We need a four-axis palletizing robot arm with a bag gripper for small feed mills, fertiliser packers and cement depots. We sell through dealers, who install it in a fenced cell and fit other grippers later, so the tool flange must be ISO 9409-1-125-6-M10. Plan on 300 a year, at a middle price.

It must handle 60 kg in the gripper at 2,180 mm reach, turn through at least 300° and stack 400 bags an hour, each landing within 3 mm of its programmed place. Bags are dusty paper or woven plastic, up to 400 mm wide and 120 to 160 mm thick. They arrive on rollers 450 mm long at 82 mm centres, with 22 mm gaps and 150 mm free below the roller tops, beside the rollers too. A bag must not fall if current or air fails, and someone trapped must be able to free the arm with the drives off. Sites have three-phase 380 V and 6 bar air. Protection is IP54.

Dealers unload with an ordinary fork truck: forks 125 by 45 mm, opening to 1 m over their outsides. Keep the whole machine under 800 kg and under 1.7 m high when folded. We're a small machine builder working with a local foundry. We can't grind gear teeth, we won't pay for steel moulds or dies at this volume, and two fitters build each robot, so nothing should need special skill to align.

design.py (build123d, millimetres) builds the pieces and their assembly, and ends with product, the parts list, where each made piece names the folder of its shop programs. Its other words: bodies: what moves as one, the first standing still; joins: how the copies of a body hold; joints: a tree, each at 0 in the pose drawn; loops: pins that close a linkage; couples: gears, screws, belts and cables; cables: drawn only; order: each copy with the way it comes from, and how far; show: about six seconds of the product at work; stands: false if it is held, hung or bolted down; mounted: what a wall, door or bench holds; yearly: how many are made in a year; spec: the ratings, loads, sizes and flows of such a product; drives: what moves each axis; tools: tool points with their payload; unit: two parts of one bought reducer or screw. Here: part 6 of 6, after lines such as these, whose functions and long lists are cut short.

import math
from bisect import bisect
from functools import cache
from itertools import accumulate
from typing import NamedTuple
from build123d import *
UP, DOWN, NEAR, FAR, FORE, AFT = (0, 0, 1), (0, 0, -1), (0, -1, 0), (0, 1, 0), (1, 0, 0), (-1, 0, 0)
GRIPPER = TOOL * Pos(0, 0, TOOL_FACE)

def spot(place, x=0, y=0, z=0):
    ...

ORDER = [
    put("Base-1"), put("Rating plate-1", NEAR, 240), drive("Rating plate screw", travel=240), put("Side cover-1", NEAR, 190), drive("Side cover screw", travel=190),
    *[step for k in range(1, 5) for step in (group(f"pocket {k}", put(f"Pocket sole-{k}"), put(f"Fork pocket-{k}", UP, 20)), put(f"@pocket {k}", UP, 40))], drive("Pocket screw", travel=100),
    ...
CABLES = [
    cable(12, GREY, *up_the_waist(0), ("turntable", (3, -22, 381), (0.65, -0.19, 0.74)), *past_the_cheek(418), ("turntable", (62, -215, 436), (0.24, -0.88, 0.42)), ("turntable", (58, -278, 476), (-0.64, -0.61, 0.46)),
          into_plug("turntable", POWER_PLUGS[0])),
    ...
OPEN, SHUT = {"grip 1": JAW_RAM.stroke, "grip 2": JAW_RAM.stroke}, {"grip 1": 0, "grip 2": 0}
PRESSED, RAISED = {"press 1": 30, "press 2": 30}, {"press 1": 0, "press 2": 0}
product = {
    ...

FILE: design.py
    # Rails, all from the cabinet through the multipole inlet; its two-channel stop relay cuts the drives and their brake outputs, and each drive trips on overload:
    #   drive 1, 3 x 380 V, 12 A (28 A peak): waist motor, 4 x 2.5 mm2 with a brake pair, 12 mm cable
    #   drives 2 and 3, 3 x 380 V, 17 A (41 A peak): shoulder and elbow motors, 4 x 4 mm2 with a brake pair, 14 mm cables
    #   drive 4, 3 x 380 V, 3 A (9 A peak): wrist motor, 4 x 0.75 mm2 with a brake pair, 8 mm cable
    #   24 V, 4 A, cut by the stop relay: four brakes (0.8 A each, 0.4 A at the wrist), through the drives' relay contacts, which have no diodes; the board clamps each coil at -26 V, so it closes fast
    #   24 V, 4 A, never cut by the stop relay: the hand release, which needs the enable button and an axis' button in the connector plate together
    #   24 V, 0.4 A: the gripper's valves, 0.13 A a coil, from three outputs, and its four reed and two pressure switches to inputs; round the wrist in one 14 mm spiral lead with the 10 mm air hose
    #   5 V, 0.2 A from each drive: its encoder, by a shielded cable; the board's lithium cell keeps the turn counts
    #   from the board: J2 to the brake pairs and J3 to the battery pairs, of axes 1 and 2 in their own power and encoder cables, of axes 3 and 4 in the harness
    #   earth: from the inlet to a stud in the connector plate and a screw in the base, and in every motor cable; air: 6 bar, from the union to the valve
    # The leads of axes 3 and 4, of the gripper and the air run in one sleeved harness, and from the crank on in a slit conduit, which slides in the crank's clamp.
    # It is made up and tested with all its plugs on: they pass the waist's tube and the lower arm's windows, and every clamp and the bush open to take it.
    # These leads are drawn only where they lie outside a sleeve
    "cables": CABLES,
    "order": ORDER,
    "show": [{"move": {"shoulder": 32, "elbow": 44, **OPEN}, "seconds": 0.8}, {"move": {"shoulder": 64, "elbow": 48}, "seconds": 0.8}, {"move": SHUT, "seconds": 0.7}, {"move": PRESSED, "seconds": 0.3},
             {"move": {"shoulder": 44, "elbow": 62}, "seconds": 0.7}, {"move": {"waist": 100, "flange": 120}, "seconds": 1.2}, {"move": {"shoulder": 84, "elbow": 86}, "seconds": 0.7},
             {"move": {**OPEN, **RAISED}, "seconds": 0.7}, {"move": {"shoulder": 40, "elbow": 56}, "seconds": 0.6}, {"move": {"waist": 0, "flange": 0, **SHUT}, "seconds": 1.2}, {"move": {"shoulder": 0, "elbow": 0}, "seconds": 0.7}],
    "stands": False, "mounted": ["Base-1"],  # on eight M20 anchors, inside a fenced cell
    "spec": {"grams": 685000, "volts": 380, "watts": 5000, "ip": 54, "mates": [["Tool flange-1", "PCD 125"]],
             "loads": [{"on": "Tool flange-1", "newtons": 600, "way": list(DOWN), "at": spot(GRIPPER)}]},
}
